A car maker needs a window regulator motor for one front door. The driver presses a switch and the glass runs up or down in about 4 seconds. With the power off, the glass must stay put. Rain and dust run down inside the door, and nobody will service the unit. It must not knock when it reverses.

It bolts to an existing cable regulator. Positions are in mm from the drum's axis and the mounting face.

- Three 5 mm thread-forming screws: (−25, −33.5), (25, −33.5), (17.5, 47.5), on 12 mm pads. The regulator touches the unit nowhere else.
- Cable drum: internal spline ISO 4156, 23 teeth × 0.75, 30°, starting 5 above the face, with 5.5 of engagement. The drum's cover steadies a fixed 8 mm pin that ends 27 above the face.
- The cable pulls sideways with up to 400 N, 8 above the face.
- Harness plug: keyed, latched, for two 2.8 × 0.8 tabs (ISO 8092) 5 apart; 100 N to push home.

| Need | Target or limit |
|---|---|
| Volume | 200,000 a year |
| Factory cost | €9 at most |
| Running, 12 V | 3 N m at 50 rpm or more, 8 A at most |
| Stalled, 12 V, 20 °C | 8 N m or more; 25 A at most (door switch) |
| Switch held on at a stall | cuts off within 10 s, recovers by itself |
| Power off | 3 N m at the drum does not turn it |
| Length × width | 180 × 110 mm |
| Behind the mounting face | 30 mm |
| Above it, beside the drum | 10 mm |
| Mass | 0.5 kg |
| Surroundings | −40 to 80 °C, running water, dust |
| Radio noise | CISPR 25 |
| Reversing | no audible knock |

## Design

**What the glass asks of the drive**

3 N m at 50 rpm is 16 W at the drum. A small 12 V brushed motor gives that at several thousand rpm, so the drive needs a large reduction. It must also refuse to run backwards.

The worst load is the stall when the glass meets its seal. I expect about 10 N m there and size the gear train for it. The cable's 400 N comes on top, as a side pull on the spindle.

**One worm stage, meant to hold the glass**

Two spur stages could give the ratio, but the glass would drive them back, so they would need a brake. A single-start worm on a 69-tooth wheel is meant to do both jobs in one mesh. At 64 rpm on the drum the armature turns 4,400 rpm.

The lead angle is 5°, against a friction angle at rest of about 6°. Two starts on the same worm would give about 10°, and the glass would creep down.

The screw positions settle the tooth size. The two lower pads lie 41.8 mm from the drum's axis and start at 35.8 mm. With module 0.8 the wheel's tip radius is 28.5 mm and the gear cup's outer radius 34.6 mm. Module 1 would put the cup at about 41.7 mm, through both pads.

**Making small plastic teeth stronger**

At 10 N m the wheel's pitch radius of 27.7 mm carries 10,000 / 27.7 = 361 N. The acetal teeth are 0.45 mm thicker than standard, and the steel thread is thinner to make room for them. The low pressure angle of 14.5° keeps two or three teeth in mesh. With two sharing, 180 N at the tip acts 1.6 mm above a root of 11 × 1.95 mm: 41 MPa. Acetal yields at about 65 MPa at room temperature, so it bears a single stall there; fatigue is still to be worked out, and heat takes the margin away.

A straight-pull mould cannot release helical teeth, so the wheel is a moulded blank, then hobbed.

**Taking the blow at the end of travel**

Four vanes in the wheel push a rubber damper of eight linked blocks, which pushes four claws under the driver. The driver is one acetal moulding with claws, seal land and spline. It turns on a fixed 8 mm steel axle that takes the cable's pull. Taken as a cantilever from the housing's collar, the axle sees 400 N × 11.6 mm on a section modulus of 50 mm³: 92 MPa. The drum's cover relieves it further.

**A flat motor with two magnets**

The unit may be 40 mm thick beside the drum. With a 25 mm armature, 0.5 mm of air gap, 4.4 mm magnets and a 1.52 mm wall, a round can is 38 mm across. With a 3 mm flange rim on each side for the seal it is 44 mm, which is too much.

So the can has two flats, 29 mm apart, and a flange 35 mm high. Two ferrite arcs sit in the round sides, like poles inward. Between two creases each flat curves round the armature and becomes a pole itself. That gives four poles for the price of two magnets, which the cost target wants. The two brushes stand 90° apart, both on the same side of the motor.

**Keeping a 151 mm shaft in line**

The end bushes stand 140 mm apart and set the shaft's line. The teeth's separating force, 361 × tan 14.5° = 93 N, would by itself bow a 5 mm shaft about 0.2 mm at the worm. A middle bush therefore steadies it. It is a ball that swivels into line, and the shaft has 0.1 mm of room each way in it, so it rarely fights the end bushes.

Worm thrust goes through domed shaft ends into hardened steel pads. A rubber buffer keeps the nose pad on the shaft, and the pad meets its stop after 0.1 mm. This is meant to keep reversing quiet.

The worm is a separate steel sleeve, pressed over a 3 mm knurl. The brush carrier and the closed middle bush can then slide over the finished armature first. Neither would pass a 10.8 mm worm.

**Closing the box against rain**

Motor and gearbox form one sealed room. A seal moulded on the brush carrier's rim is squeezed from 5.3 to 4.5 mm between can and housing, until the housing's screw bosses meet the flange. The cover is welded all round. A lip seal runs on the driver, and an O-ring, squeezed 15%, shuts the way along the axle.

**What 200,000 a year does to the shapes**

- Housing: PBT-GF30, moulded over the axle. The parting runs through the motor's axis, and one side core forms socket and tunnel. The bores therefore only narrow inward: 12.97 mm at the ball's seat, then 11.3, 7.94, 6.4 and 4. Ribs on both sides of a 2 mm web tie in the three bosses.
- Cover and plug socket: the same resin as what they are welded to.
- Brush carrier: moulded over both terminals, everything drawing along the shaft.
- Can: drawn from DC01, pierced, its bush pocket reamed, then zinc plated.
- Laminations: 55 of 0.5 mm electrical steel, interlocked in the die.
- Worm: turned, thread-cut and reamed in one holding.
- Damper, buffer and lip seal: compression moulded.

**Bought parts**

Sintered bushes, magnets, hook commutator, brushes, chokes, capacitor, thermal protector, O-ring, snap ring and flange screws are bought. The protector is rated to open in 6 s at 20 A and resets itself.

**Order of assembly**

1. Press the stack on the shaft, coat it, press on the commutator, wind, fuse and balance.
2. Fit out the carrier. Slide it over the shaft with its brushes parked on pins, add the middle bush and press on the worm.
3. Gauge can, shaft and housing, and pick the rear pad from three thicknesses. Fit pad, bush, magnets and springs in the can, then the armature.
4. Put buffer, nose pad and tip bush in the housing. Join the motor to it on two dowels and drive two screws.
5. Grease; add wheel, damper, O-ring and driver. Weld the cover, fit the ring, magnetise and test.

**Check against the brief**

| Target | Verdict |
|---|---|
| Volume | not shown: cycle times for hobbing and the carrier's welds must be worked out; parts are moulded, drawn and stamped, with machining kept to worm, shaft, axle, wheel teeth, can pocket and commutator |
| €9 | not costed, quotes are needed; two magnets, one-piece driver and drawn can serve it |
| 3 N m at 50 rpm, 8 A | to be tested; estimate 64 rpm, 6 A |
| Stall 8 N m, 25 A | to be tested; estimate 10 N m at 24 A, no real margin on current, so the winding's resistance needs a tolerance |
| Cut-off in 10 s | to be tested; the protector is rated 6 s at 20 A, but is slower in the cold |
| Holds 3 N m | to be tested under vibration; 5° against about 6°; if it creeps, the lead angle must come down |
| 180 × 110 mm | met, 160 × 98 |
| 30 mm behind, 10 mm above | met, 27 and 8 |
| Mass | met, 0.41 kg |
| Regulator and drum | met: bosses at the three positions, spline 5 to 10.5 above the face, pin to 27 |
| Cable's 400 N | not shown; the collar's hold on the axle and the driver's bore must be worked out at 80 °C |
| Glass in about 4 s | not shown; 64 rpm gives 4.3 turns, and the buyer must say how many it takes |
| No service | open; the buyer must give a cycle count for an endurance test |
| Plug, 100 N | to be tested; the tabs' tips are bevelled in width only, which stiffens first entry, so their faces need a bevel too |
| −40 to 80 °C, water, dust | not met at 80 °C, where a stall brings the wheel's roots to yield; cold, water and dust to be tested |
| CISPR 25 | to be tested; two chokes and a capacitor are fitted |
| No knock | to be tested |

**Wheel teeth too weak for a hot stall**

At 80 °C the stall torque is still about 8.4 N m, and the wheel's roots then reach yield at their surface. Before release the wheel must go from acetal to a resin that is stronger when hot, such as PA46, with backlash and the hold on the glass worked out again, and pass an endurance test of hot stalls. The model doesn't have this change yet: its wheel is still acetal.

**Trade-offs still open**
- End play stays under 0.2 mm only with the picked pad, and a few gauged sets will need another can.
- The tip bush is pressed into a moulded seat. At its tightest and −40 °C the plastic is strained about 2%, close to its limit, so the seat needs a closer tolerance than JS11, and first samples a cold test.
- The three shaft seats may stand 0.2 mm out of line. The middle bush's float absorbs only part of that, so a few motors will rub there when idle unless the seats are held closer.
- The lip runs on plastic, without a hard sleeve, so a wear test in dust must show whether it needs one.
- Copper fills about half of each coated slot, which is tight for a flyer winder.
- The parts on the carrier are joined by their own leads, which means hand-like welding steps.

design.py (build123d, millimetres) builds the pieces and their assembly, and ends with product, the parts list, where each made piece names the folder of its shop programs. Its other words: bodies: what moves as one, the first standing still; joins: how the copies of a body hold; joints: a tree, each at 0 in the pose drawn; flexible: thin and springy; stops: copies that meet at the end of a range; couples: gears, screws, belts and cables; springs: their two ends; cables: drawn only; order: each copy with the way it comes from, and how far; show: about six seconds of the product at work; stands: false if it is held, hung or bolted down; mounted: what a wall, door or bench holds; part_of: the larger machine; in_place: wound, tied or threaded where it sits; yearly: how many are made in a year; spec: the ratings, loads, sizes and flows of such a product; lead: screwed in along its way; tolerances: datums, sizes and fits that matter, by piece. Part 1 of 2:

FILE: design.py
"""Power window gear motor, 12 V: a four-pole brushed motor and a 69:1 self-locking worm gear."""
from math import acos, atan2, cos, degrees, hypot, pi, radians, sin, sqrt, tan

from build123d import *


DRAFT, PLAY, FLOAT = 0.6, 0.1, 0.3  # FLOAT: room where several tolerances add up
RUN, TIGHT = 0.03, 0.03  # play of a journal in its bush, and interference of a bush in its seat
PRESS, BITE, CLOSE = 0.1, 0.1, 0.02  # interference of stack and worm on their knurls' crests, and of the commutator
UP = (Align.CENTER, Align.CENTER, Align.MIN)

# Worm gear: the lead angle is under the friction angle at rest (about 6 degrees), so the glass cannot drive it back
MODULE, TEETH, PRESSURE, LEAD_ANGLE, BACKLASH = 0.8, 69, 14.5, 5, 0.15  # the low pressure angle keeps two or three teeth in mesh
STOUT = 0.45  # the plastic teeth are so much thicker than standard, and the steel thread thinner
WORM_R = MODULE / sin(radians(LEAD_ANGLE)) / 2
WHEEL_R = MODULE / cos(radians(LEAD_ANGLE)) * TEETH / 2
LEAD = 2 * pi * WHEEL_R / TEETH
WORM_X, WORM_L, WORM_BORE, WORM_CHAMFER = -10, 25, 4.2, 0.5  # its end keeps the tip bush from creeping out
WORM_TIP_R, WORM_ROOT_R = WORM_R + MODULE, WORM_R - 1.25 * MODULE
WORM_GAP = LEAD / 2 + STOUT + BACKLASH - 2.5 * MODULE * tan(radians(PRESSURE))  # width of the groove's floor

# The axle stands at the origin. Motor pieces are drawn along their own z, from the face of the can's flange
AXIS_Y, AXIS_Z, FLANGE_X = WORM_R + WHEEL_R, 17.5, -67.5
MOTOR = Plane((FLANGE_X, AXIS_Y, AXIS_Z), x_dir=(0, 1, 0), z_dir=(1, 0, 0))

# Can
SHEET, CAN_R, CAN_FLAT, CAN_L, CAN_EDGE = 1.52, 19, 14.5, 47, 2.8
SHOULDER_R, CREASE_R, CREASE_END, CREASE_RUN = 3.2, 1, -10, 3
POCKET_L, ROOT_R = 11, 1.5
POCKET_DRAWN, POCKET_BORE = 9.8, 10  # the pocket's inside as drawn, and as reamed H7 for the rear bush
POCKET_FLOOR = SHEET - CAN_L - POCKET_L
FLANGE, SCREW_HOLE = (52, 35, 8), 4.2
SCREW_U, SCREW_V = 21.5, 11
SCREWS = [(-SCREW_U, SCREW_V), (SCREW_U, -SCREW_V)]  # the second, diagonally opposite
DOWELS, DOWEL_HOLE, DOWEL_L = [(u, -v) for u, v in SCREWS], 5, 2  # on the other diagonal, they centre the can on the housing

# Field and armature: at 12 V the pinion turns about 80 rpm unloaded, 64 rpm at 3 N m and 6 A, and stalls at 10 N m and 24 A
AIR_GAP, GLUE, MAGNET_AT, MAGNET_L, MAGNET_FOOT, MAGNET_W = 0.5, 0.05, -42, 32, 10.5, 22
CLIP_WIRE, CLIP_V, CLIP_L, CLIP_BEND, CLIP_SPLAY = 1, 9.6, 26, 2.5, 10
SHAFT_D, TIP_D, SHAFT_END, DOME_R, KNURL_D, KNURL_FROM, KNURL_TO = 5, 4, 0.5, 12, 5.2, -39, -10
NECK_L, GRIP_L = 1.5, 3  # under the worm: the run-out at the shoulder, and the knurl
STACK_D, STACK_AT, LAMINATION, LAMINATIONS, COAT = 25, -38, 0.5, 55, 0.25
SLOTS, TOOTH_W, SLOT_FLOOR, SLOT_TOP, SLOT_MOUTH, SLOT_CORNER, END_TURN = 10, 2.2, 5.6, 11.1, 1.6, 0.5, 5.2
PEGS, PEG_D, PEG_H, PEG_R = 5, 1.2, 0.3, 4.4
STACK_L = LAMINATION * LAMINATIONS
BAR_R, BAR_UNDER, BAR_FOOT, BAR_GAP, BAR_AT, BAR_L = 6, 5.2, 4.4, 0.5, -1.5, 12
BAR_INDEX = 90 / SLOTS  # a quarter pitch off the slots puts the brushes on neutral, so that it runs alike both ways
DOVETAIL = [(BAR_FOOT, -0.65), (BAR_UNDER + 0.1, -0.35), (BAR_UNDER + 0.1, 0.35), (BAR_FOOT, 0.65)]
HOOK_W, HOOK_T, HOOK_L, HOOK_GAP, HUB_NECK, HUB_CONE = 1.4, 0.6, 2.2, 0.9, (7.4, 4), 1

# Bearings: oil-filled sintered bushes, the plain ones to ISO 2795; hard steel pads take the worm's thrust
REAR_BUSH_AT, TIP_BUSH_D, BUSH_L, BUSH_CHAMFER = POCKET_FLOOR + 1.5, 8, 6, 0.3
TIP_SEAT_D = TIP_BUSH_D - 0.06  # moulded undersize, so that it still grips when hot; the bush is pressed in on a sizing mandrel
BALL_D, BALL_L, BALL_X, BALL_LAND = 13, 9, -28.5, 1.5
BALL_AT = BALL_X - FLANGE_X
STEADY_PLAY = 0.2  # the end bushes alone set the shaft's line; it floats in the middle one, which takes load only as the gear bows it
NOSE_PAD_D, NOSE_PAD_T, END_PLAY = 6.2, 1.21, 0.1  # END_PLAY: from the nose pad to its stop in the housing
REAR_PAD_D, REAR_PAD_T = 7.2, 0.61  # or 0.46 or 0.76 thick: can, shaft and housing are gauged, and the pad is picked that leaves under 0.2 of end play
BUFFER_D, BUFFER_BORE, BUFFER_L, BUFFER_SQUEEZE = 3.4, 4, 4.5, 0.6

# Brush carrier, flange seal and plug socket; u runs across the motor, v upward
BAND, ARM_T, ARM_W, ARM_END, NECK_T, REST_W = 4.5, 4, 14, 40.5, 2.8, 2.5
MID, ARM_FACE = BAND / 2, (BAND - ARM_T) / 2
CARRIER_R, CARRIER_FLAT = CAN_R - SHEET - PLAY, CAN_FLAT - SHEET - PLAY
SEAL_R, SEAL_FLAT, SEAL_SQUEEZE = 20, 16.5, (0.5, 0.3)
BEAD_W, BEAD_H = 1.4, 1.1  # wedges into the radius of the can's mouth
PLUG_U, PLUG_W, PLUG_H, PLUG_L, PLUG_WALL = -36.7, 16, 18, 23, 1.5
CATCH_L, CATCH_W, CATCH_H, CATCH_ANGLE = 4.5, 2.4, 1.3, -25
BLADE_T, BLADE_W, BLADE_PITCH, BLADE_TIP, BLADE_BEND, BLADE_LEAD = 0.76, 2.8, 5, -12, 0.8, 0.6  # 2.8 x 0.8 tabs to ISO 8092
PLUG_KEY_U, PLUG_KEY_V = 4.2, (1.5, 3.3)  # an off-centre rib that stops a reversed plug at the mouth
TAB_U, TAB_TIP, PLUG_SPIGOT = -15.2, 18, (9.6, 4)
CARRIER_WALL, SPIGOT, DECK, DECK_T, STEM_END, STEM_D, STEM_BORE = 1.6, 4.5, 12, 2, BALL_AT - 3, 12.8, 9.6
BRUSH_W, BRUSH_H, BRUSH_BACK, BRUSH_PLAY, BRUSH_ANGLES = 2.4, 7, 13.4, 0.1, (45, -45)  # it shorts a coil for 18 degrees, between the poles
BRUSH_CHAMFER, PARK_STEP, PIGTAIL_R = 0.4, (1.9, 1), 10.2
GUIDE_FROM, GUIDE_TO, GUIDE_FLOOR, GUIDE_WALL, LIP_FROM, LIP_W = 6.5, 14.3, 10, 1.3, 7.4, 1.4
SPRING_D, SPRING_WIRE, SPRING_FREE, SPRING_SEAT = 2.3, 0.25, 8, 10.1
SPRING_L = GUIDE_TO - SPRING_SEAT
CHOKE, CHOKES = (6, 10, 3), [(12.4, 3.5), (12.4, -3.5)]  # diameter, height, pitch of the legs
PROTECTOR, PROTECTOR_AT = (3.5, 8, 11, 5), (-10.6, 4.9)  # thickness, width, height, pitch
CAPACITOR, CAPACITOR_AT = (2.5, 7.2, 6.5, 5), (-10.6, -4.1)
NEST_H, NEST_WALL, LEG_D, LEG_L = 2.8, 1, 0.8, 2
BRUSH_AT, DECK_TOP = GUIDE_FLOOR - BRUSH_PLAY - BRUSH_H / 2, DECK + DECK_T
GUIDE_HALF, GUIDE_ROOF = BRUSH_W / 2 + BRUSH_PLAY, GUIDE_FLOOR - BRUSH_H - 2 * BRUSH_PLAY
WINDOW_AT = GUIDE_HALF - LIP_W / 2

# Gear housing
WALL, RIB, RIB_BEND = 2, 1.8, 10
RIB_Z, CROSS_Z, EDGE_Z, EYE_Z = (9, 26), (9.5, 25.5), (13, 22), (12.5, 23.5)  # bottom and top
CUP_R, CUP_BORE, FOOT_R, CUP_BOTTOM, CUP_FLOOR, CUP_TOP = 34.6, 31.5, 31.8, 8.7, 11, 26.5
SOCKET_R, SOCKET_FLAT, SOCKET_END, SOCKET_EDGE, PLATE_T, NOTCH = 19.5, 15, -35, 3, 2.5, (13.5, 1)
EAR_D, EAR_L, PILOT_D = 8, 12, 2.8
PLATE = [(SCREW_U + 1, SCREW_V + 3), (13, AXIS_Z), (-13, AXIS_Z), (-SCREW_U - 1, SCREW_V + 3)]
BLOCK_D, BLOCK_END, BLOCK_W, BLOCK_TOP, BLOCK_CORNER = 17, -21, 15, 26.3, 6
PIP_D, PIP_H = 6.5, 1.5
TUNNEL_D, TUNNEL_BORE, TUNNEL_END, NOSE_D, NOSE_END = 15.4, 11.3, 23.5, 9.5, 34.5
BOSSES = [(-25, -33.5), (25, -33.5), (17.5, 47.5)]  # for the regulator's 5 mm thread-forming screws
BOSS_D, BOSS_Z, BOSS_HOLE, BOSS_RECESS = 12, (12, 27), 4.2, (6.5, 1.5)
EYE, EYE_D, LEDGE_X, LEDGE_TOP, TIE_TOP = (-1, 48.4), 7.5, -6.5, 20.3, 21
LUG_Y, LUG, LUG_D, LUG_TOP = 19, (-28.5, 15.5), 10, 25
GUSSET_AT_CUP, GUSSET_AT_BOSS, GUSSET_Z = 10, 4.7, (13, 25.8)
FENCE_U, FENCE_V, FENCE_T = 15.3, 15.2, 1.4
FAR_Y, NEAR_Y, EAR_X, END_X = AXIS_Y + SCREW_U, AXIS_Y - SCREW_U, FLANGE_X + EAR_L - 1, TUNNEL_END - RIB / 2
SPINE = [(EAR_X, FAR_Y), (-36, FAR_Y), (-26, 49.2), (13.5, 38.4), (END_X - 0.2, 37.8)]
EDGE = [(-35, FAR_Y - 0.7), (BOSSES[2][0] - 1, FAR_Y - 1)]
WINDOW = [(BLOCK_END, AXIS_Y), (BLOCK_END, 47.8), (LEDGE_X, 43.8), (LEDGE_X, AXIS_Y)]
LEDGE = [WINDOW[2], (LEDGE_X, AXIS_Y + 4), (12, AXIS_Y + 4), (12, 38.8)]
STRUT = [(-58.5, 9), (-26.5, -29)]
CROSS_Y = (-1.3, -11.3)
HUB_D, COLLAR_D, COLLAR_TOP, THRUST_R, FLOOR_R, BACK_RIBS, BACK_RIB_H = 16, 14, 23.2, 20, 29.2, 6, 6.5
TIP_BUSH_X = TUNNEL_END - BUSH_L
NOSE_PAD_X = NOSE_END - WALL - BUFFER_L + BUFFER_SQUEEZE - NOSE_PAD_T
SHAFT_AT = POCKET_FLOOR + REAR_PAD_T
SHAFT_L = NOSE_PAD_X - FLANGE_X - SHAFT_AT

# Cover and lip seal
COVER_R, STEP_R, STEP_H, RIDGE_R, KEY = 33.2, 25.5, 1.8, 22.5, (5.5, 0.6)
DIMPLES, DIMPLE_R, DIMPLE_D, DIMPLE_H = 18, 28, 1.2, 0.3
NECK_D, NECK_TOP, NECK_BORE, LIP_SEAL_D, LIP_SEAL_H, LIP_BITE = 29.5, 30.3, 24.8, 27, 2.8, 0.45

# Wheel, damper and driver
WHEEL_W, WHEEL_WEB, RIM_R, WHEEL_HUB_R = 11, 2.2, 24.4, 9.4
VANES, VANE_T, VANE_FILLET, DISC_R, DISC_T = 4, 3, 1, 22.6, 2.6
CLAW_T, CLAW_L, CLAW_R, CLAW_CORNER, CLAW_FILLET = 8, 8, (12.6, 21), 1.5, 1
DAMPER_R, DAMPER_H, DAMPER_CHAMFER, LINK_R, PRELOAD = (10, 23.2), 8, 0.7, 12, 0.1
WHEEL_Z = AXIS_Z - WHEEL_W / 2
LAND_D, LAND_TOP, SPLINE_L, PINION_TOP = 22.8, 32, 5.5, 41.5
SPLINE_M, SPLINE_TEETH, SPLINE_PLAY = 0.75, 23, 0.08  # ISO 4156 spline 23z x 0.75m x 30P for the cable drum
O_RING, GLAND_D, GLAND_DEPTH, GLAND_LEAD = (8, 2), 11.4, 4, (0.45, 1.3)  # squeezed by 15%, behind a lead-in of 20 degrees

# Axle, with the groove of a flat-wire snap ring SW 8
AXLE_D, AXLE_L, AXLE_CHAMFER, RING_D, RING_T, GROOVE_D = 8, 54, 0.6, 10.2, 1, 7.6
SEAT_D, SEAT_TOP, HEAD_D, HEAD_H = 8.4, 22, 12, 2.5
GROOVE_Z = PINION_TOP + FLOAT


def polar(r, angle):
    return r * cos(radians(angle)), r * sin(radians(angle))


def taper(length):
    return length * tan(radians(DRAFT))


def oval(r, flat, corner=1.7):
    """The motor's section: a circle with two flats."""
    with BuildSketch() as s:
        Circle(r)
        Rectangle(3 * r, 2 * flat, mode=Mode.INTERSECT)
        fillet(s.vertices(), corner)
    return s.sketch


def turned(*points):
    """An outline of (radius, height), revolved about z."""
    with BuildPart() as p:
        with BuildSketch(Plane.XZ):
            Polygon(*points, align=None)
        revolve(axis=Axis.Z)
    return p.part


def drafted(plan, parting, bottom, top):
    """A plan that lies on the parting and narrows from it, down to bottom and up to top."""
    with BuildPart() as p:
        for end in sorted({bottom, top} - {parting}):
            way = Plane((0, 0, parting), z_dir=(0, 0, end - parting))
            with BuildPart() as half:
                extrude(Pos(0, 0, parting) * plan, abs(end - parting), dir=way.z_dir)
                draft(half.faces().filter_by(Plane.XY, reverse=True), way, DRAFT)
    return p.part


def disc(d, at=(0, 0)):
    with BuildSketch() as s:
        with Locations(at):
            Circle(d / 2)
    return s.sketch


def plate(*points):
    with BuildSketch() as s:
        Polygon(*points, align=None)
    return s.sketch


def oblong(x0, x1, y0, y1):
    return plate((x0, y0), (x1, y0), (x1, y1), (x0, y1))


def rib(*points):
    with BuildSketch() as s:
        with BuildLine():
            if len(points) > 2:
                FilletPolyline(*points, radius=RIB_BEND)
            else:
                Line(*points)
            offset(amount=RIB / 2)
        make_face()
    return s.sketch


def involute(pitch_r, teeth, pressure, root_r, tip_r, thinned):
    """The outline of a toothed wheel, with a tooth on +x and rounded roots."""
    foot = root_r + (tip_r - root_r) / 9

    def half(r):
        a, b = radians(pressure), acos(pitch_r * cos(radians(pressure)) / r)
        return degrees(pi / teeth / 2 - thinned / pitch_r / 2 + tan(a) - a - tan(b) + b)

    with BuildSketch() as s:
        with BuildLine():
            for at in (360 * k / teeth for k in range(teeth)):
                rise, fall = ([polar(r, at + side * half(r)) for r in (foot, pitch_r, tip_r)] for side in (-1, 1))
                ThreePointArc(*rise)
                Line(rise[2], fall[2])
                ThreePointArc(*fall[::-1])
                ThreePointArc(fall[0], polar(root_r, at + 180 / teeth), polar(foot, at + 360 / teeth - half(foot)))
        make_face()
    return s.sketch


def can_section(inset, creased):
    """Round sides for the magnets; between two creases each flat curves round the armature as a pole."""
    v = CAN_FLAT - SHOULDER_R
    centre = Vector(sqrt((CAN_R - SHOULDER_R) ** 2 - v ** 2), v)
    a, b, c = centre.length, CAN_FLAT + CREASE_R, SHOULDER_R + CREASE_R
    way = centre.normalized().rotate(Axis.Z, degrees(acos((a * a + b * b - c * c) / (2 * a * b))))
    r, top = SHOULDER_R - inset, CAN_FLAT - inset
    side = centre.normalized() * (CAN_R - inset)
    edge = centre + ((way * b - centre).normalized() if creased else Vector(0, 1)) * r
    pole = way * top if creased else Vector(way.X * top, top)
    with BuildSketch() as s:
        with BuildLine():
            RadiusArc((CAN_R - inset, 0), side, inset - CAN_R)
            RadiusArc(side, edge, -r)
            if creased:
                RadiusArc(edge, pole, CREASE_R + inset)
                RadiusArc(pole, (0, top), -top)
            else:
                Polyline(edge, pole, (0, top))
            mirror(about=Plane.YZ)
            mirror(about=Plane.XZ)
        make_face()
    return s.sketch


def can_form(inset, flange):
    """The can's outside (inset 0) or inside (inset SHEET) as a solid, under a slab with the flange's outline."""
    floor, crease, mouth = inset - CAN_L, CREASE_END + inset / 3, inset - SHEET
    creased, plain = Pos(0, 0, crease) * can_section(inset, True), Pos(0, 0, crease + CREASE_RUN) * can_section(inset, False)
    with BuildPart() as p:
        extrude(creased, crease - floor, dir=(0, 0, -1))
        loft([creased, plain], ruled=True)
        extrude(plain, mouth - crease - CREASE_RUN, dir=(0, 0, 1))
        fillet(p.edges().group_by(Axis.Z)[0], CAN_EDGE - inset)
        extrude(Pos(0, 0, floor) * disc(POCKET_DRAWN + 2 * (SHEET - inset)), -POCKET_L)
        fillet(p.edges().group_by(Axis.Z)[0], CAN_EDGE - inset)
        extrude(Pos(0, 0, mouth) * flange, SHEET)
        for step in (1, 2):  # the roots of the pocket and of the wall
            fillet(p.faces().filter_by(Plane.XY).sort_by(Axis.Z)[step].inner_wires()[0].edges(), ROOT_R + inset)
    return p.part


def flange_outline(extra=0):
    with BuildSketch() as s:
        RectangleRounded(FLANGE[0] + 2 * extra, FLANGE[1] + 2 * extra, FLANGE[2] + extra)
    return s.sketch


def make_can():
    with BuildPart() as p:
        add(can_form(0, flange_outline()))
        add(can_form(SHEET, flange_outline(1)), mode=Mode.SUBTRACT)
        extrude(disc(POCKET_BORE), REAR_BUSH_AT, mode=Mode.SUBTRACT)
        with Locations(*SCREWS):
            Cylinder(SCREW_HOLE / 2, 4 * SHEET, mode=Mode.SUBTRACT)
        with Locations(*DOWELS):
            Cylinder(DOWEL_HOLE / 2, 4 * SHEET, mode=Mode.SUBTRACT)
    return p.part


def make_magnet():
    with BuildPart() as p:
        with BuildSketch():
            Circle(CAN_R - SHEET - GLUE)
            Circle(STACK_D / 2 + AIR_GAP, mode=Mode.SUBTRACT)
            add(oblong(MAGNET_FOOT, CAN_R, -MAGNET_W / 2, MAGNET_W / 2), mode=Mode.INTERSECT)
        extrude(amount=MAGNET_L)
    return p.part


def make_magnet_spring():
    """A wire U that lies on the can's floor and spreads the magnets by their feet."""
    u = MAGNET_FOOT - CLIP_WIRE / 2
    with BuildPart() as p:
        with BuildLine(Plane.XZ):
            FilletPolyline((-u, CLIP_L), (-u, 0), (u, 0), (u, CLIP_L), radius=CLIP_BEND)
        with BuildSketch(Plane.XY.offset(CLIP_L)):
            add(disc(CLIP_WIRE, (-u, 0)))
        sweep()
    return p.part


def make_tip_bush(bore=TIP_D, outside=TIP_BUSH_D):
    with BuildPart() as p:
        Cylinder((outside + TIGHT) / 2, BUSH_L, align=UP)
        Hole(bore / 2)
        chamfer(p.edges().filter_by(GeomType.CIRCLE), BUSH_CHAMFER)
    return p.part


def make_rear_bush():
    return make_tip_bush(SHAFT_D, POCKET_BORE)


def make_middle_bush():
    """A ball that swivels into line with the shaft, in a half-round seat on the same core as the tip bush's."""
    with BuildPart() as p:
        Sphere(BALL_D / 2)
        Cylinder(BALL_D, BALL_L, mode=Mode.INTERSECT)
        Hole(SHAFT_D / 2)
        chamfer(p.edges().filter_by(GeomType.CIRCLE).group_by(SortBy.RADIUS)[0], BUSH_CHAMFER)
    return p.part


def make_rear_pad():
    """Lies on the flat of the pocket's floor, whose radius centres it."""
    with BuildPart() as p:
        Cylinder(REAR_PAD_D / 2, REAR_PAD_T, align=UP)
    return p.part


def make_nose_pad():
    with BuildPart() as p:
        Cylinder(NOSE_PAD_D / 2, NOSE_PAD_T, align=UP)
    return p.part


def make_buffer():
    """Keeps the nose pad on the shaft until the worm's thrust puts the pad on its stop; drawn at its free length."""
    with BuildPart() as p:
        Cylinder(BUFFER_D / 2, BUFFER_L, align=UP)
    return p.part


def shaft_steps():
    """Each length of the shaft as (diameter, from, to). Nothing that is pressed on touches a journal on its way."""
    worm = WORM_X - FLANGE_X
    steps = {"rear journal": (SHAFT_D - RUN, KNURL_FROM), "stack knurl": (KNURL_D, KNURL_TO), "commutator seat": (SHAFT_D + CLOSE, BAR_AT + BAR_L + HUB_CONE),
             "middle journal": (SHAFT_D - STEADY_PLAY, worm), "neck": (WORM_BORE - CLOSE, worm + NECK_L), "worm knurl": (WORM_BORE + BITE, worm + NECK_L + GRIP_L),
             "pilot": (WORM_BORE - CLOSE, worm + WORM_L), "tip journal": (TIP_D - RUN, SHAFT_AT + SHAFT_L)}
    ends = [0, *(end - SHAFT_AT for _, end in steps.values())]
    return {name: (d, start, end) for (name, (d, _)), start, end in zip(steps.items(), ends, ends[1:])}


def make_shaft():
    """Ground, but for the two knurls; its domed ends touch the pads at a point."""
    with BuildPart() as p:
        for d, start, end in shaft_steps().values():
            extrude(Pos(0, 0, start) * disc(d), end - start)
        chamfer(p.edges().group_by(Axis.Z)[0] + p.edges().group_by(Axis.Z)[-1], SHAFT_END)
        with BuildSketch(Plane.XZ):
            SlotOverall(SHAFT_L, 2 * DOME_R, rotation=90, align=(Align.MIN, Align.CENTER))
            split(bisect_by=Plane.YZ)
        revolve(axis=Axis.Z, mode=Mode.INTERSECT)
    return p.part


def make_worm():
    depth = WORM_TIP_R + 0.2 - WORM_ROOT_R
    mouth = WORM_GAP / 2 + depth * tan(radians(PRESSURE))
    with BuildPart() as groove:
        with BuildLine():
            Helix(LEAD, LEAD, WORM_R)
        with BuildSketch(Plane.XZ):
            Polygon((WORM_ROOT_R, -WORM_GAP / 2), (WORM_ROOT_R + depth, -mouth), (WORM_ROOT_R + depth, mouth), (WORM_ROOT_R, WORM_GAP / 2), align=None)
        sweep(is_frenet=True)
    with BuildPart() as p:
        Cylinder(WORM_TIP_R, WORM_L, align=UP, rotation=(0, 0, 90))
        chamfer(p.edges().filter_by(GeomType.CIRCLE), WORM_CHAMFER)
        for turn in range(-1, int(WORM_L / LEAD) + 2):
            add(Pos(0, 0, turn * LEAD) * groove.part, mode=Mode.SUBTRACT)
        Hole(WORM_BORE / 2)
    return p.part

def slot_outline(inset=0.0):
    """The corners of a winding slot on +x, between parallel teeth."""
    half = lambda x: x * tan(pi / SLOTS) - (TOOTH_W / 2 + inset) / cos(pi / SLOTS)
    floor, top = SLOT_FLOOR + inset, SLOT_TOP - inset
    upper = [(floor, half(floor)), (top - 0.5, half(top - 0.5)), (top, SLOT_MOUTH / 2)]
    if not inset:
        upper.append((STACK_D / 2 + 0.6, SLOT_MOUTH / 2))
    return [(x, -y) for x, y in upper] + upper[::-1]


def peg_places():
    return [polar(PEG_R, 180 / SLOTS + 360 * k / PEGS) for k in range(PEGS)]


def lamination_outline():
    with BuildSketch() as slot:
        add(plate(*slot_outline()))
        fillet(slot.vertices(), SLOT_CORNER)
    with BuildSketch() as s:
        Circle(STACK_D / 2)
        Circle((KNURL_D - PRESS) / 2, mode=Mode.SUBTRACT)
        with PolarLocations(0, SLOTS):
            add(slot.sketch, mode=Mode.SUBTRACT)
    return s.sketch


def make_lamination():
    # The strip comes varnished on both faces. Half-sheared pegs interlock the stack in the die
    with BuildPart() as p:
        extrude(lamination_outline(), LAMINATION)
        with Locations(*peg_places()):
            Cylinder(PEG_D / 2, LAMINATION + PEG_H, align=UP)
            Cylinder(PEG_D / 2, PEG_H, align=UP, mode=Mode.SUBTRACT)
    return p.part


def make_slot_insulation():
    """Epoxy, fused on the pressed stack wherever the wire lies."""
    with BuildPart() as p:
        with BuildSketch(Plane.XY.offset(-COAT)):
            Circle(SLOT_TOP + 2 * COAT)
            Circle(SLOT_FLOOR - 2 * COAT, mode=Mode.SUBTRACT)
            with PolarLocations(0, SLOTS):
                add([plate(*slot_outline(COAT)), oblong(SLOT_TOP - 1, STACK_D, COAT - SLOT_MOUTH / 2, SLOT_MOUTH / 2 - COAT)], mode=Mode.SUBTRACT)
        extrude(amount=STACK_L + 2 * COAT)
        extrude(lamination_outline(), STACK_L, mode=Mode.SUBTRACT)
    return p.part


def make_winding():
    # Ten lap coils of 40 turns in one wire, which loops round each bar's hook and, as five bridges between opposite bars, round the hub's neck; drawn as one bundle
    hooks, middle = BAR_AT - STACK_AT, (SLOT_FLOOR + SLOT_TOP) / 2 - 0.2
    with BuildPart() as p:
        with BuildSketch(Plane.XZ):
            with Locations((middle, -COAT - END_TURN / 2), (middle, STACK_L + COAT + END_TURN / 2)):
                RectangleRounded(SLOT_TOP - SLOT_FLOOR + 0.4, END_TURN, 1.5)
            add(oblong(HUB_NECK[0] / 2 + PLAY, BAR_R + PLAY, hooks - 2.2, hooks - 1))
        revolve(axis=Axis.Z)
        with BuildSketch(Plane.XY.offset(-2)):
            with PolarLocations(0, SLOTS):
                add(plate(*slot_outline(COAT)))
        extrude(amount=STACK_L + 4)
        for start, end, wide, mode in ((STACK_L + 2, hooks + HOOK_T + LEG_D, HOOK_W + LEG_D, Mode.ADD), (hooks - 0.5, hooks + HOOK_T, HOOK_W, Mode.SUBTRACT)):
            with BuildSketch(Plane.XY.offset(start)):
                with PolarLocations(BAR_R + HOOK_GAP / 2, SLOTS, BAR_INDEX):
                    Rectangle(HOOK_GAP, wide)
            extrude(amount=end - start, mode=mode)
    return p.part


def make_bar():
    """A dovetailed bar of the commutator; its hook is folded over the wire and fused."""
    with BuildPart() as p:
        with BuildSketch():
            Circle(BAR_R)
            Circle(BAR_UNDER, mode=Mode.SUBTRACT)
            apex = BAR_GAP / 2 / sin(pi / SLOTS)
            Polygon((apex, 0), (apex + BAR_R, -BAR_R * tan(pi / SLOTS)), (apex + BAR_R, BAR_R * tan(pi / SLOTS)), align=None, mode=Mode.INTERSECT)
            Polygon(*DOVETAIL, align=None)
        extrude(amount=BAR_L)
        with BuildSketch(Plane.XZ) as hook:
            add(oblong(BAR_R - 0.2, BAR_R + HOOK_GAP + HOOK_T, 0, HOOK_L))
            fillet(hook.vertices().group_by(Axis.X)[-1].sort_by(Axis.Y)[0], HOOK_T)
            add(oblong(0, BAR_R + HOOK_GAP, HOOK_T, HOOK_L), mode=Mode.SUBTRACT)
        extrude(amount=HOOK_W / 2, both=True)
    return p.part


def make_commutator_hub():
    """Phenolic round the dovetails, with a neck for the bridges and a cone that leads it between the brushes."""
    neck, under, edge = HUB_NECK[0] / 2, BAR_UNDER + 0.25, BAR_R - PLAY
    with BuildPart() as p:
        add(turned((0, -HUB_NECK[1]), (neck, -HUB_NECK[1]), (neck, -0.8), (edge, -0.8), (edge, 0), (under, 0), (under, BAR_L), (edge, BAR_L),
                   (edge - HUB_CONE, BAR_L + HUB_CONE), (0, BAR_L + HUB_CONE)))
        with PolarLocations(0, SLOTS):
            add(make_bar(), mode=Mode.SUBTRACT)
        Hole(SHAFT_D / 2)
    return p.part


def make_terminal():
    """The plug's blade, a run through the arm, and a tab for the leads."""
    with BuildPart() as p:
        with BuildSketch(Plane.XZ):
            with BuildLine():
                FilletPolyline((PLUG_U, BLADE_TIP), (PLUG_U, MID), (TAB_U, MID), (TAB_U, TAB_TIP), radius=BLADE_BEND + BLADE_T / 2)
            trace(line_width=BLADE_T)
        extrude(amount=BLADE_W / 2, both=True)
        chamfer(p.edges().filter_by(Axis.X).group_by(Axis.Z)[0], BLADE_LEAD)
    return p.part


def terminals():
    return [Pos(0, side * BLADE_PITCH / 2) * make_terminal() for side in (1, -1)]


def carrier_room():
    """The carrier's hollow on the can's side, and the stem's bore up to the bush."""
    seat = BALL_AT - BALL_L / 2 + FLOAT
    with BuildPart() as p:
        add(drafted(oval(CARRIER_R - CARRIER_WALL, CARRIER_FLAT - CARRIER_WALL, 1), -SPIGOT, -SPIGOT, DECK))
        add(drafted(disc(STEM_BORE + 2 * taper(seat - DECK)), DECK, DECK, seat))
    return p.part


def guide_windows():
    """The openings in the deck that form the lips of the brush guides, and pass the pigtails and the parking pins."""
    over = taper(DECK_TOP)
    with BuildPart() as p:
        with Locations(*[Rot(0, 0, angle) * Pos(0, WINDOW_AT) for angle in BRUSH_ANGLES]):
            add(drafted(oblong(LIP_FROM - over, GUIDE_TO + over, -LIP_W / 2 - over, LIP_W / 2 + over), DECK_TOP, GUIDE_ROOF, DECK_TOP))
    return p.part


def plug_spigot(play=0.0):
    """Rounder on one side, so that the socket goes on one way only."""
    with BuildSketch() as s:
        with Locations((PLUG_U, 0)):
            Rectangle(PLUG_SPIGOT[1] + play, PLUG_SPIGOT[0] + play)
        fillet(s.vertices().group_by(Axis.X)[0], 2)
        fillet(s.vertices().group_by(Axis.X)[-1], 0.5)
    return s.sketch


def carrier_outside():
    with BuildPart() as p:
        add(drafted(oval(CARRIER_R, CARRIER_FLAT), MID, -SPIGOT, DECK_TOP))
        add(drafted(disc(STEM_D + 2 * taper(STEM_END - DECK_TOP)), DECK_TOP, DECK_TOP, STEM_END))
        with BuildSketch(Plane.XY.offset(MID)):  # the rim that the seal grips, and the arm's neck
            add(oval(CARRIER_R + 1, CARRIER_FLAT + 1, 2.7))
            add(oblong(-SCREW_U, 0, -ARM_W / 2, ARM_W / 2))
        extrude(amount=NECK_T / 2, both=True)
        with BuildSketch(Plane.XY.offset(MID)) as arm:
            add(oblong(-ARM_END, -SEAL_R - 1, -ARM_W / 2, ARM_W / 2))
            fillet(arm.vertices().group_by(Axis.X)[0], 2)
        extrude(amount=ARM_T / 2, both=True)
        edge = -SCREW_U - EAR_D / 2  # a rest between the can's flange and the housing keeps the plug's push and pull off the neck
        extrude(oblong(edge, edge + REST_W, -ARM_W / 2, ARM_W / 2), BAND)
        extrude(Pos(0, 0, ARM_FACE) * plug_spigot(), -WALL)
    return p.part


def brush_guide():
    """A raised channel along +x, with a back wall for the spring and a lip over the brush."""
    with BuildPart() as p:
        add(drafted(oblong(GUIDE_FROM, CAN_R, -GUIDE_HALF - GUIDE_WALL, GUIDE_HALF + GUIDE_WALL), DECK, GUIDE_ROOF - GUIDE_WALL, DECK))
        extrude(Pos(0, 0, GUIDE_ROOF) * oblong(0, GUIDE_TO, -GUIDE_HALF, GUIDE_HALF), GUIDE_FLOOR - GUIDE_ROOF, mode=Mode.SUBTRACT)
        extrude(oblong(0, GUIDE_TO, -GUIDE_HALF, GUIDE_HALF - LIP_W), GUIDE_FLOOR, mode=Mode.SUBTRACT)
        extrude(oblong(0, LIP_FROM, -GUIDE_HALF, GUIDE_HALF), GUIDE_FLOOR, mode=Mode.SUBTRACT)
    return p.part


def carrier_moulding():
    with BuildPart() as p:
        with Locations(*[Rot(0, 0, angle) for angle in BRUSH_ANGLES]):
            add(brush_guide())
        extrude(oval(CARRIER_R - 0.5, CARRIER_FLAT - 0.5), DECK, mode=Mode.INTERSECT)
        add(carrier_outside() - carrier_room())
        add(drafted(oblong(1.2 - CARRIER_R, TAB_U + 1.5, -5.1, 5.1), DECK, ARM_FACE, DECK))  # covers the terminals
        with BuildSketch(Plane.XY.offset(DECK_TOP)):  # nests for chokes, protector and capacitor
            for grow, mode in ((2 * NEST_WALL, Mode.ADD), (2 * PLAY, Mode.SUBTRACT)):
                with Locations(*CHOKES):
                    Circle((CHOKE[0] + grow) / 2, mode=mode)
                for size, at in ((PROTECTOR, PROTECTOR_AT), (CAPACITOR, CAPACITOR_AT)):
                    with Locations(at):
                        Rectangle(size[0] + grow, size[1] + grow, mode=mode)
        extrude(amount=NEST_H)
        with Locations((0, 0, BALL_AT)):  # the cup that holds the middle bush in its seat, sprung by the flange seal
            Sphere(BALL_D / 2, mode=Mode.SUBTRACT)
        add(guide_windows(), mode=Mode.SUBTRACT)
    return p.part


def make_carrier():
    return carrier_moulding() - terminals()


def make_flange_seal():
    """Moulded on the carrier's rim, and drawn at its free width."""
    with BuildPart() as p:
        add(drafted(oval(SEAL_R, SEAL_FLAT, 4), MID, -SEAL_SQUEEZE[0], BAND + SEAL_SQUEEZE[1]))
        extrude(oval(CARRIER_R + BEAD_W, CARRIER_FLAT + BEAD_W, 1.7 + BEAD_W), -BEAD_H)
        add(carrier_outside(), mode=Mode.SUBTRACT)
    return p.part


def plug_section(inset=0.0):
    with BuildSketch() as s:
        SlotOverall(PLUG_H - 2 * inset, PLUG_W - 2 * inset, rotation=90)
    return s.sketch


def plug_room():
    return drafted(plug_section(PLUG_WALL), -PLUG_L, -PLUG_L, -WALL) - drafted(oblong(PLUG_KEY_U, PLUG_W / 2, *PLUG_KEY_V), -WALL, -PLUG_L, -WALL)


def make_plug_socket():
    """Takes the harness plug, whose latch rides up the catch's ramp."""
    side, face = -PLUG_W / 2, -PLUG_L / 2
    with BuildPart() as p:
        add(drafted(plug_section(), face, -PLUG_L, 0))
        fillet(p.edges().group_by(Axis.Z)[-1], 0.8)
        with BuildSketch(Plane.XZ.rotated((0, 0, CATCH_ANGLE))):
            Polygon((side + 0.5, face), (side - CATCH_H, face), (side - CATCH_H, face - 1), (side + 0.5, face - CATCH_L), align=None)
        extrude(amount=CATCH_W / 2, both=True)
        add(plug_room(), mode=Mode.SUBTRACT)
        extrude(Pos(-PLUG_U, 0) * plug_spigot(PLAY), -WALL, mode=Mode.SUBTRACT)
    return p.part


def make_brush():
    """Forked for the spring. For assembly a fixture's 1 mm pin reaches through the deck into its step, and parks it 0.5 clear of the commutator."""
    top, fork = BRUSH_H / 2, SPRING_D / 2 + BRUSH_PLAY
    with BuildPart() as p:
        with BuildSketch(Plane.XZ):
            add(oblong(0, BRUSH_BACK, -top, top))
            add([oblong(SPRING_SEAT, BRUSH_BACK, -fork, fork), oblong(0, BAR_R + PARK_STEP[0], top - PARK_STEP[1], top)], mode=Mode.SUBTRACT)
        extrude(amount=BRUSH_W / 2, both=True)
        add(turned((0, -top), (BAR_R + BRUSH_CHAMFER, -top), (BAR_R, BRUSH_CHAMFER - top), (BAR_R, top), (0, top)), mode=Mode.SUBTRACT)
    return p.part


def make_brush_spring():
    with BuildPart() as p:
        Cylinder(SPRING_D / 2, SPRING_L, align=UP)
        Hole(SPRING_D / 2 - SPRING_WIRE)
    return p.part


def leaded(section, height, pitch):
    """A bought part with both legs at its top."""
    with BuildPart() as p:
        extrude(section, height)
        with Locations((0, pitch / 2, height), (0, -pitch / 2, height)):
            Cylinder(LEG_D / 2, LEG_L, align=UP)
    return p.part


def make_choke():
    return leaded(disc(CHOKE[0]), *CHOKE[1:])


def make_protector(size=PROTECTOR):
    return leaded(oblong(-size[0] / 2, size[0] / 2, -size[1] / 2, size[1] / 2), *size[2:])


def make_capacitor():
    return make_protector(CAPACITOR)


def along_motor(*points):
    """An outline of (radius, x), revolved about the motor's axis."""
    return MOTOR * Pos(0, 0, -FLANGE_X) * turned(*points)


def housing_bore():
    """All that the side core forms: socket, tunnel, seats, screw holes and the ears' hollows."""
    floor, cone, stop, end = SOCKET_END - WALL, TIP_BUSH_X - 2, NOSE_PAD_X + NOSE_PAD_T + END_PLAY, NOSE_END - WALL
    pilot, ball, tip, pad, buffer = STEM_D / 2 + 1.5 * PLAY, (BALL_D - TIGHT) / 2, TIP_SEAT_D / 2, NOSE_PAD_D / 2 + PLAY, BUFFER_BORE / 2
    with BuildPart() as p:
        add(drafted(oval(SOCKET_R - WALL, SOCKET_FLAT - WALL), BAND, BAND, floor - FLANGE_X))
        fillet(p.edges().group_by(Axis.Z)[-1], SOCKET_EDGE - WALL)
        with GridLocations(2 * SCREW_U, 2 * SCREW_V, 2, 2):
            add(drafted(disc(PILOT_D + taper(EAR_L + 2 * DOWEL_L)), -DOWEL_L, -DOWEL_L, EAR_L))
        with GridLocations(2 * SCREW_U + 0.8, 0, 2, 1):
            add(drafted(oblong(-1.7, 1.7, -7, 7), BAND, BAND, EAR_L - WALL))
    with BuildPart() as whole:
        add(MOTOR * p.part)
        # A cone leads into each seat: the middle bush's, the tip bush's, the nose pad's and the buffer's
        add(along_motor((0, floor), (pilot + 0.5, floor), (pilot + taper(BALL_X - floor), floor + 1), (pilot, BALL_X - BALL_LAND - 1), (ball, BALL_X - BALL_LAND), (ball, BALL_X),
                        (TUNNEL_BORE / 2 + taper(cone - BALL_X), BALL_X), (TUNNEL_BORE / 2, cone), (tip + 0.15, TIP_BUSH_X - 0.4), (tip, TIP_BUSH_X), (tip, TUNNEL_END),
                        (pad + 0.3, TUNNEL_END), (pad + taper(stop - TUNNEL_END), TUNNEL_END + 0.5), (pad, stop),
                        (buffer + 0.2, stop), (buffer + taper(end - stop), stop + 0.4), (buffer, end), (0, end)))
        with Locations(on_motor(BALL_AT)):
            Sphere(ball, arc_size1=0, align=UP)
    return whole.part


def housing_socket():
    """The motor's socket, with its flange and four screw bosses that reach past the seal to the can."""
    def up_to(x):
        return MOTOR.to_local_coords(drafted(oblong(2 * FLANGE_X, x, NEAR_Y - EAR_D / 2 + 0.05, FAR_Y + EAR_D / 2 - 0.05), AXIS_Z, -1, 2 * AXIS_Z + 1))

    with BuildPart() as p:
        extrude(Pos(0, 0, BAND) * oval(SOCKET_R, SOCKET_FLAT, 3.5), -FLANGE_X)
        add(up_to(SOCKET_END), mode=Mode.INTERSECT)
        fillet([e for e in p.edges() if e.center().Z > SOCKET_END - FLANGE_X - 1 and abs(e.center().Y) > 0.1], SOCKET_EDGE)
        extrude(Pos(0, 0, BAND) * plate(*[(u * side, v * side) for side in (1, -1) for u, v in PLATE]), PLATE_T)
        extrude(Pos(0, 0, BAND) * oblong(-NOTCH[0] / 2, NOTCH[0] / 2, AXIS_Z - NOTCH[1], AXIS_Z), PLATE_T, mode=Mode.SUBTRACT)
        with BuildSketch(mode=Mode.PRIVATE) as ears:
            with GridLocations(2 * SCREW_U, 0, 2, 1):
                SlotCenterToCenter(2 * SCREW_V, EAR_D, rotation=90)
        add(extrude(Pos(0, 0, BAND) * ears.sketch, EAR_L, mode=Mode.PRIVATE) & up_to(FLANGE_X + EAR_L))
        with GridLocations(2 * SCREW_U, 2 * SCREW_V, 2, 2):
            add(drafted(disc(EAR_D - 0.4), BAND, 0, BAND))
        with Locations(*DOWELS):
            r = (DOWEL_HOLE - PLAY) / 2
            add(turned((0, 0), (r, 0), (r, -SHEET), (r - 0.3, -DOWEL_L), (0, -DOWEL_L)))
        with GridLocations(2 * FENCE_U, 2 * FENCE_V, 2, 2):  # fences that guide the seal in
            Box(FENCE_T, FENCE_T, BAND, align=UP)
        with Locations((FENCE_U, 0, BAND), (-FENCE_U, 0, BAND)):
            Box(FENCE_T, 2 * FENCE_V + FENCE_T, EAR_L - BAND, align=UP)
    return MOTOR * p.part


def housing_tunnel():
    """Bearing block with its flat and pip, worm tunnel and nose."""
    with BuildPart() as p:
        add(along_motor((0, SOCKET_END - 1), (BLOCK_D / 2, SOCKET_END - 1), (BLOCK_D / 2, BLOCK_END - 1), (TUNNEL_D / 2, BLOCK_END),
                        (TUNNEL_D / 2, TUNNEL_END - 1), (NOSE_D / 2 + 1, TUNNEL_END), (NOSE_D / 2, TUNNEL_END + 2),
                        (NOSE_D / 2 - 0.2, NOSE_END - 0.6), (NOSE_D / 2 - 0.8, NOSE_END - 0.1), (0, NOSE_END)))
        with BuildSketch(mode=Mode.PRIVATE) as flat:
            add(oblong(SOCKET_END - 1, BLOCK_END - 0.5, AXIS_Y - BLOCK_W / 2, AXIS_Y + BLOCK_W / 2))
            fillet(flat.vertices().group_by(Axis.X)[-1], BLOCK_CORNER)
        add(drafted(flat.sketch, AXIS_Z, AXIS_Z, BLOCK_TOP))
        with Locations((BALL_X, AXIS_Y, BLOCK_TOP)):
            Cylinder(PIP_D / 2, PIP_H, align=UP)
        fillet(p.edges().group_by(Axis.Z)[-1], PIP_H - 0.2)
    return p.part

def housing_frame():
    """Three bosses, and the ribs that tie them in, on both sides of a web that lies in the parting."""
    root = FOOT_R - 2.5  # ribs run this far into the cup's wall
    far_x, far_y = BOSSES[2]
    (x0, y0), (x1, y1) = STRUT

    def to_cup(x, y):
        return (x, y), (-sqrt(root ** 2 - y ** 2), y)

    high = [SPINE, STRUT, to_cup(EAR_X, NEAR_Y), to_cup(SOCKET_END - 1, LUG_Y),
            [(END_X, far_y), (END_X, sqrt(root ** 2 - END_X ** 2))], [(far_x - 1.5, far_y - 4.5), polar(root, 66)]]
    across = [to_cup(x0 + (y - y0) * (x1 - x0) / (y1 - y0) + 0.3, y) for y in CROSS_Y]
    with BuildPart() as p:
        with BuildSketch(Plane.XY.offset(AXIS_Z)):
            add(plate(*STRUT, (0, 0), *WINDOW, (END_X, AXIS_Y), (END_X, far_y), EDGE[1], SPINE[1], SPINE[0]))
        extrude(amount=WALL / 2, both=True)
        for lines, levels in ((high, RIB_Z), (across, CROSS_Z), ([EDGE], EDGE_Z)):
            add([drafted(rib(*line), AXIS_Z, *levels) for line in lines])
        for plan, top in ((plate(*LEDGE), LEDGE_TOP), (rib(EYE, (far_x, EYE[1])), TIE_TOP), (disc(LUG_D, LUG), LUG_TOP)):
            add(drafted(plan, AXIS_Z, AXIS_Z, top))
        add(drafted(disc(EYE_D + 2 * RIB, EYE), AXIS_Z, *EYE_Z))
        for x, y in BOSSES[:2]:
            gussets = [((root, side * GUSSET_AT_CUP), (hypot(x, y) - 1, side * GUSSET_AT_BOSS)) for side in (1, 0, -1)]
            with Locations(Rot(0, 0, degrees(atan2(y, x)))):
                add([drafted(rib(*line), AXIS_Z, *GUSSET_Z) for line in gussets])
                add(drafted(plate(*gussets[0], *gussets[2][::-1]), AXIS_Z, AXIS_Z - WALL / 2, AXIS_Z + WALL / 2))
        add([drafted(disc(BOSS_D, at), AXIS_Z, *BOSS_Z) for at in BOSSES])
        for at, d in [(EYE, EYE_D), *[(at, BOSS_HOLE) for at in BOSSES]]:
            with Locations((*at, AXIS_Z)):
                add(turned((0, -AXIS_Z), (d / 2 + taper(AXIS_Z), -AXIS_Z), (d / 2, 0), (d / 2 + taper(AXIS_Z), AXIS_Z), (0, AXIS_Z)), mode=Mode.SUBTRACT)
        with Locations(*[(*at, BOSS_Z[1] - BOSS_RECESS[1]) for at in BOSSES]):
            Cylinder(BOSS_RECESS[0] / 2, BOSS_RECESS[1], align=UP, mode=Mode.SUBTRACT)
    return p.part


def make_housing():
    rebate, step, lifted = CUP_TOP - WALL, GLAND_D / 2 - FLOAT, COLLAR_TOP + GLAND_LEAD[1]
    with BuildPart() as p:
        add(turned((0, CUP_BOTTOM), (FOOT_R - 1, CUP_BOTTOM), (FOOT_R, CUP_BOTTOM + 1), (CUP_R, AXIS_Z), (CUP_R - taper(CUP_TOP - AXIS_Z), CUP_TOP), (0, CUP_TOP)))
        add([housing_socket(), housing_tunnel(), housing_frame()])
        add(drafted(disc(HUB_D), CUP_BOTTOM, 0, CUP_BOTTOM))  # hub and ribs on the back
        with PolarLocations(0, BACK_RIBS, 180 / BACK_RIBS):
            add(drafted(oblong(HUB_D / 2 - 1, FOOT_R - 2.5, -RIB / 2, RIB / 2), CUP_BOTTOM, CUP_BOTTOM - BACK_RIB_H, CUP_BOTTOM))
        # The cup's hollow: the cover's rebate, the ring on which the wheel runs, and the collar round the axle, whose step holds the O-ring up in its gland
        add(turned((0, CUP_TOP), (COVER_R + PLAY, CUP_TOP), (COVER_R + PLAY, rebate), (CUP_BORE, rebate), (CUP_BORE - 0.1, AXIS_Z + 0.5),
                   (FLOOR_R + 0.5, CUP_FLOOR + 0.5), (FLOOR_R, CUP_FLOOR),
                   (THRUST_R + 1, CUP_FLOOR), (THRUST_R + 0.8, WHEEL_Z), (THRUST_R - 0.8, WHEEL_Z), (THRUST_R - 1, CUP_FLOOR),
                   (COLLAR_D / 2 + taper(COLLAR_TOP - CUP_FLOOR), CUP_FLOOR), (COLLAR_D / 2, COLLAR_TOP), (step, COLLAR_TOP), (step, lifted), (0, lifted)), mode=Mode.SUBTRACT)
        extrude(Pos(0, 0, rebate) * oblong(-KEY[0] / 2, KEY[0] / 2, COVER_R - KEY[1], COVER_R + 0.5), WALL)
        add([turned(*axle_outline()), housing_bore()], mode=Mode.SUBTRACT)
    return p.part


def make_cover():
    """Its underside lies on z = 0, in the cup's rebate."""
    top, neck = WALL + STEP_H, NECK_TOP - CUP_TOP + WALL
    with BuildPart() as p:
        add(turned((STEP_R - WALL, 0), (COVER_R, 0), (COVER_R, WALL), (STEP_R, WALL), (STEP_R - 0.2, top), (RIDGE_R + 0.5, top), (RIDGE_R, top + 0.3), (RIDGE_R - 0.5, top),
                   (NECK_D / 2, top), (NECK_D / 2 - 0.1, neck), (LIP_SEAL_D / 2, neck), (LIP_SEAL_D / 2, neck - LIP_SEAL_H), (NECK_BORE / 2, neck - LIP_SEAL_H),
                   (NECK_BORE / 2, STEP_H), (STEP_R - WALL - 0.2, STEP_H)))
        extrude(oblong(-KEY[0] / 2 - PLAY, KEY[0] / 2 + PLAY, COVER_R - KEY[1] - PLAY, CUP_R), WALL, mode=Mode.SUBTRACT)
        with Locations((0, 0, WALL)), PolarLocations(DIMPLE_R, DIMPLES, 90):
            Hole(DIMPLE_D / 2, DIMPLE_H)
    return p.part


def make_lip_seal():
    """Bonded into the cover's neck; the lip is drawn free, inside the driver's land."""
    seat, heel, lip = LIP_SEAL_D / 2, NECK_BORE / 2, LAND_D / 2 - LIP_BITE
    return turned((heel, 0), (seat, 0), (seat, LIP_SEAL_H), (lip, LIP_SEAL_H), (lip, LIP_SEAL_H - 0.8), (heel, LIP_SEAL_H - 1.1))


def wheel_body(rim):
    """A cored wheel inside the given rim, with four vanes that drive the damper, filleted into web and rim."""
    bore = COLLAR_D / 2 + PLAY
    with BuildPart() as p:
        add(rim)
        add(turned((0, 0), (bore + taper(WHEEL_W), 0), (bore, WHEEL_W), (WHEEL_HUB_R - taper(WHEEL_W), WHEEL_W), (WHEEL_HUB_R, WHEEL_WEB), (RIM_R - taper(WHEEL_W), WHEEL_WEB),
                   (RIM_R, WHEEL_W), (RIM_R, WHEEL_W + 1), (0, WHEEL_W + 1)), mode=Mode.SUBTRACT)
        with PolarLocations(0, VANES):
            add(drafted(oblong(CLAW_R[0], RIM_R + 1, -VANE_T / 2, VANE_T / 2), WHEEL_WEB, WHEEL_WEB, WHEEL_W - 0.5))
        web = p.faces().filter_by(Plane.XY).sort_by(Axis.Z)[1]
        corners = [e for e in p.edges().filter_by_position(Axis.Z, WHEEL_WEB + 1, WHEEL_W - 1) if DAMPER_R[1] < hypot(e.center().X, e.center().Y) < RIM_R]
        fillet([*web.outer_wire().edges(), *corners], VANE_FILLET)
    return p.part


def make_wheel():
    """Helical teeth, right-handed at the worm's lead angle, with a gap toward the worm."""
    twist = degrees(WHEEL_W * tan(radians(LEAD_ANGLE)) / WHEEL_R)
    teeth = Rot(0, 0, 90 + 180 / TEETH - twist / 2) * involute(WHEEL_R, TEETH, PRESSURE, WHEEL_R - 1.25 * MODULE, WHEEL_R + MODULE, -STOUT)
    return wheel_body(Solid.extrude_linear_with_rotation(teeth.face(), (0, 0, 0), (0, 0, WHEEL_W), twist))


def make_damper():
    """Eight blocks on a linking ring, a little tight between the wheel's vanes and the driver's claws; it clears the vanes' fillets either way up."""
    with BuildPart() as p:
        with BuildSketch():
            Circle(DAMPER_R[1])
            Circle(DAMPER_R[0], mode=Mode.SUBTRACT)
            for thick, start in ((VANE_T, 0), (CLAW_T, 180 / VANES)):
                with PolarLocations(0, VANES, start):
                    add(oblong(LINK_R, RIM_R, PRELOAD - thick / 2, thick / 2 - PRELOAD), mode=Mode.SUBTRACT)
        extrude(amount=DAMPER_H)
        chamfer([e for e in p.edges().filter_by(Plane.XY).filter_by(GeomType.LINE) if min(abs(e.center().X), abs(e.center().Y)) < VANE_T], DAMPER_CHAMFER)
    return p.part


def claw():
    """A box under the driver's disc, along +x."""
    with BuildSketch() as plan:
        add(oblong(*CLAW_R, -CLAW_T / 2, CLAW_T / 2))
        fillet(plan.vertices(), CLAW_CORNER)
    with BuildPart() as p:
        add(drafted(plan.sketch, 0, -CLAW_L, 0))
        fillet(p.edges().group_by(Axis.Z)[0], CLAW_FILLET)
    return p.part


def make_driver():
    """Claws, disc, seal land and pinion in one, with a cone that leads into the drum; z = 0 rests on the housing's collar."""
    land, top = LAND_TOP - COLLAR_TOP, PINION_TOP - COLLAR_TOP
    bore, gland = AXLE_D / 2 + PLAY, GLAND_D / 2
    sleeve, hollow = COLLAR_D / 2 + 0.4, LAND_D / 2 - DISC_T
    pitch_r = SPLINE_M * SPLINE_TEETH / 2
    root_r, tip_r = pitch_r - 0.75 * SPLINE_M, pitch_r + SPLINE_M / 2
    with BuildPart() as p:
        extrude(Pos(0, 0, land) * involute(pitch_r, SPLINE_TEETH, 30, root_r, tip_r, SPLINE_PLAY), top - land)
        add(turned((bore, land), (tip_r + 0.5, land), (tip_r + 0.5, land + SPLINE_L), (RING_D / 2 + 0.7, top), (bore, top)), mode=Mode.INTERSECT)
        add(turned((bore, land), (bore, GLAND_DEPTH), (gland, GLAND_DEPTH), (gland, GLAND_LEAD[1]), (gland + GLAND_LEAD[0], 0), (sleeve, 0), (sleeve + 0.1, land - DISC_T),
                   (hollow - 0.1, land - DISC_T), (hollow, 0), (DISC_R, 0), (DISC_R, DISC_T),
                   (LAND_D / 2 + 0.03, DISC_T), (LAND_D / 2 - 0.03, land - 0.6), (LAND_D / 2 - 0.5, land)))
        with PolarLocations(0, VANES, 180 / VANES):
            add(claw())
        fillet([e for e in p.edges().filter_by_position(Axis.Z, -0.01, 0.01) if LINK_R < e.center().length < DISC_R - 0.1], CLAW_FILLET)
        with PolarLocations(0, VANES, 180 / VANES):  # each claw is cored from above
            add(drafted(oblong(CLAW_R[0] + WALL, CLAW_R[1] - WALL, WALL - CLAW_T / 2, CLAW_T / 2 - WALL), DISC_T, WALL - CLAW_L, DISC_T), mode=Mode.SUBTRACT)
    return p.part


def axle_outline(stock=0.0):
    r, head, seat = AXLE_D / 2 + stock, HEAD_D / 2, SEAT_D / 2
    return [(0, 0), (head, 0), (head, HEAD_H - 0.4), (head - 0.4, HEAD_H), (seat, HEAD_H), (seat, SEAT_TOP - 0.6), (r, SEAT_TOP), (r, AXLE_L - AXLE_CHAMFER), (r - AXLE_CHAMFER, AXLE_L), (0, AXLE_L)]


def make_axle():
    with BuildPart() as p:
        add(turned(*axle_outline()))
        add(turned((GROOVE_D / 2, GROOVE_Z), (AXLE_D, GROOVE_Z), (AXLE_D, GROOVE_Z + RING_T + PLAY), (GROOVE_D / 2, GROOVE_Z + RING_T + PLAY)), mode=Mode.SUBTRACT)
    return p.part


def make_retaining_ring():
    with BuildPart() as p:
        Cylinder(RING_D / 2, RING_T, align=UP)
        Hole(GROOVE_D / 2)
        extrude(oblong(-0.5, 0.5, -RING_D, 0), RING_T, mode=Mode.SUBTRACT)
    return p.part


def make_o_ring():
    with BuildPart() as p:
        Torus(sum(O_RING) / 2, O_RING[1] / 2)
    return p.part


def make_screw():
    """Pan-head thread-forming screw 3.5 x 13."""
    with BuildPart() as p:
        add(turned((0, -13), (0.35, -13), (1.75, -10.2), (1.75, 0), (3.3, 0), (3.3, 1.7), (2.25, 2.9), (0, 2.9)))
        with BuildSketch(Plane.XY.offset(2.9)):
            Rectangle(3.4, 0.8)
            Rectangle(0.8, 3.4)
        extrude(amount=-1.5, mode=Mode.SUBTRACT)
    return p.part


def on_motor(z, angle=0, at=(0, 0)):
    return MOTOR.location * Rot(0, 0, angle) * Pos(*at, z)


if __name__ == "__main__":
    lamination, bar, magnet, magnet_spring = make_lamination(), make_bar(), make_magnet(), make_magnet_spring()
    brush, brush_spring, choke, terminal, screw = make_brush(), make_brush_spring(), make_choke(), make_terminal(), make_screw()
    worm_turn = 360 * (WORM_X + WORM_L) / LEAD  # brings the thread into the wheel's gap
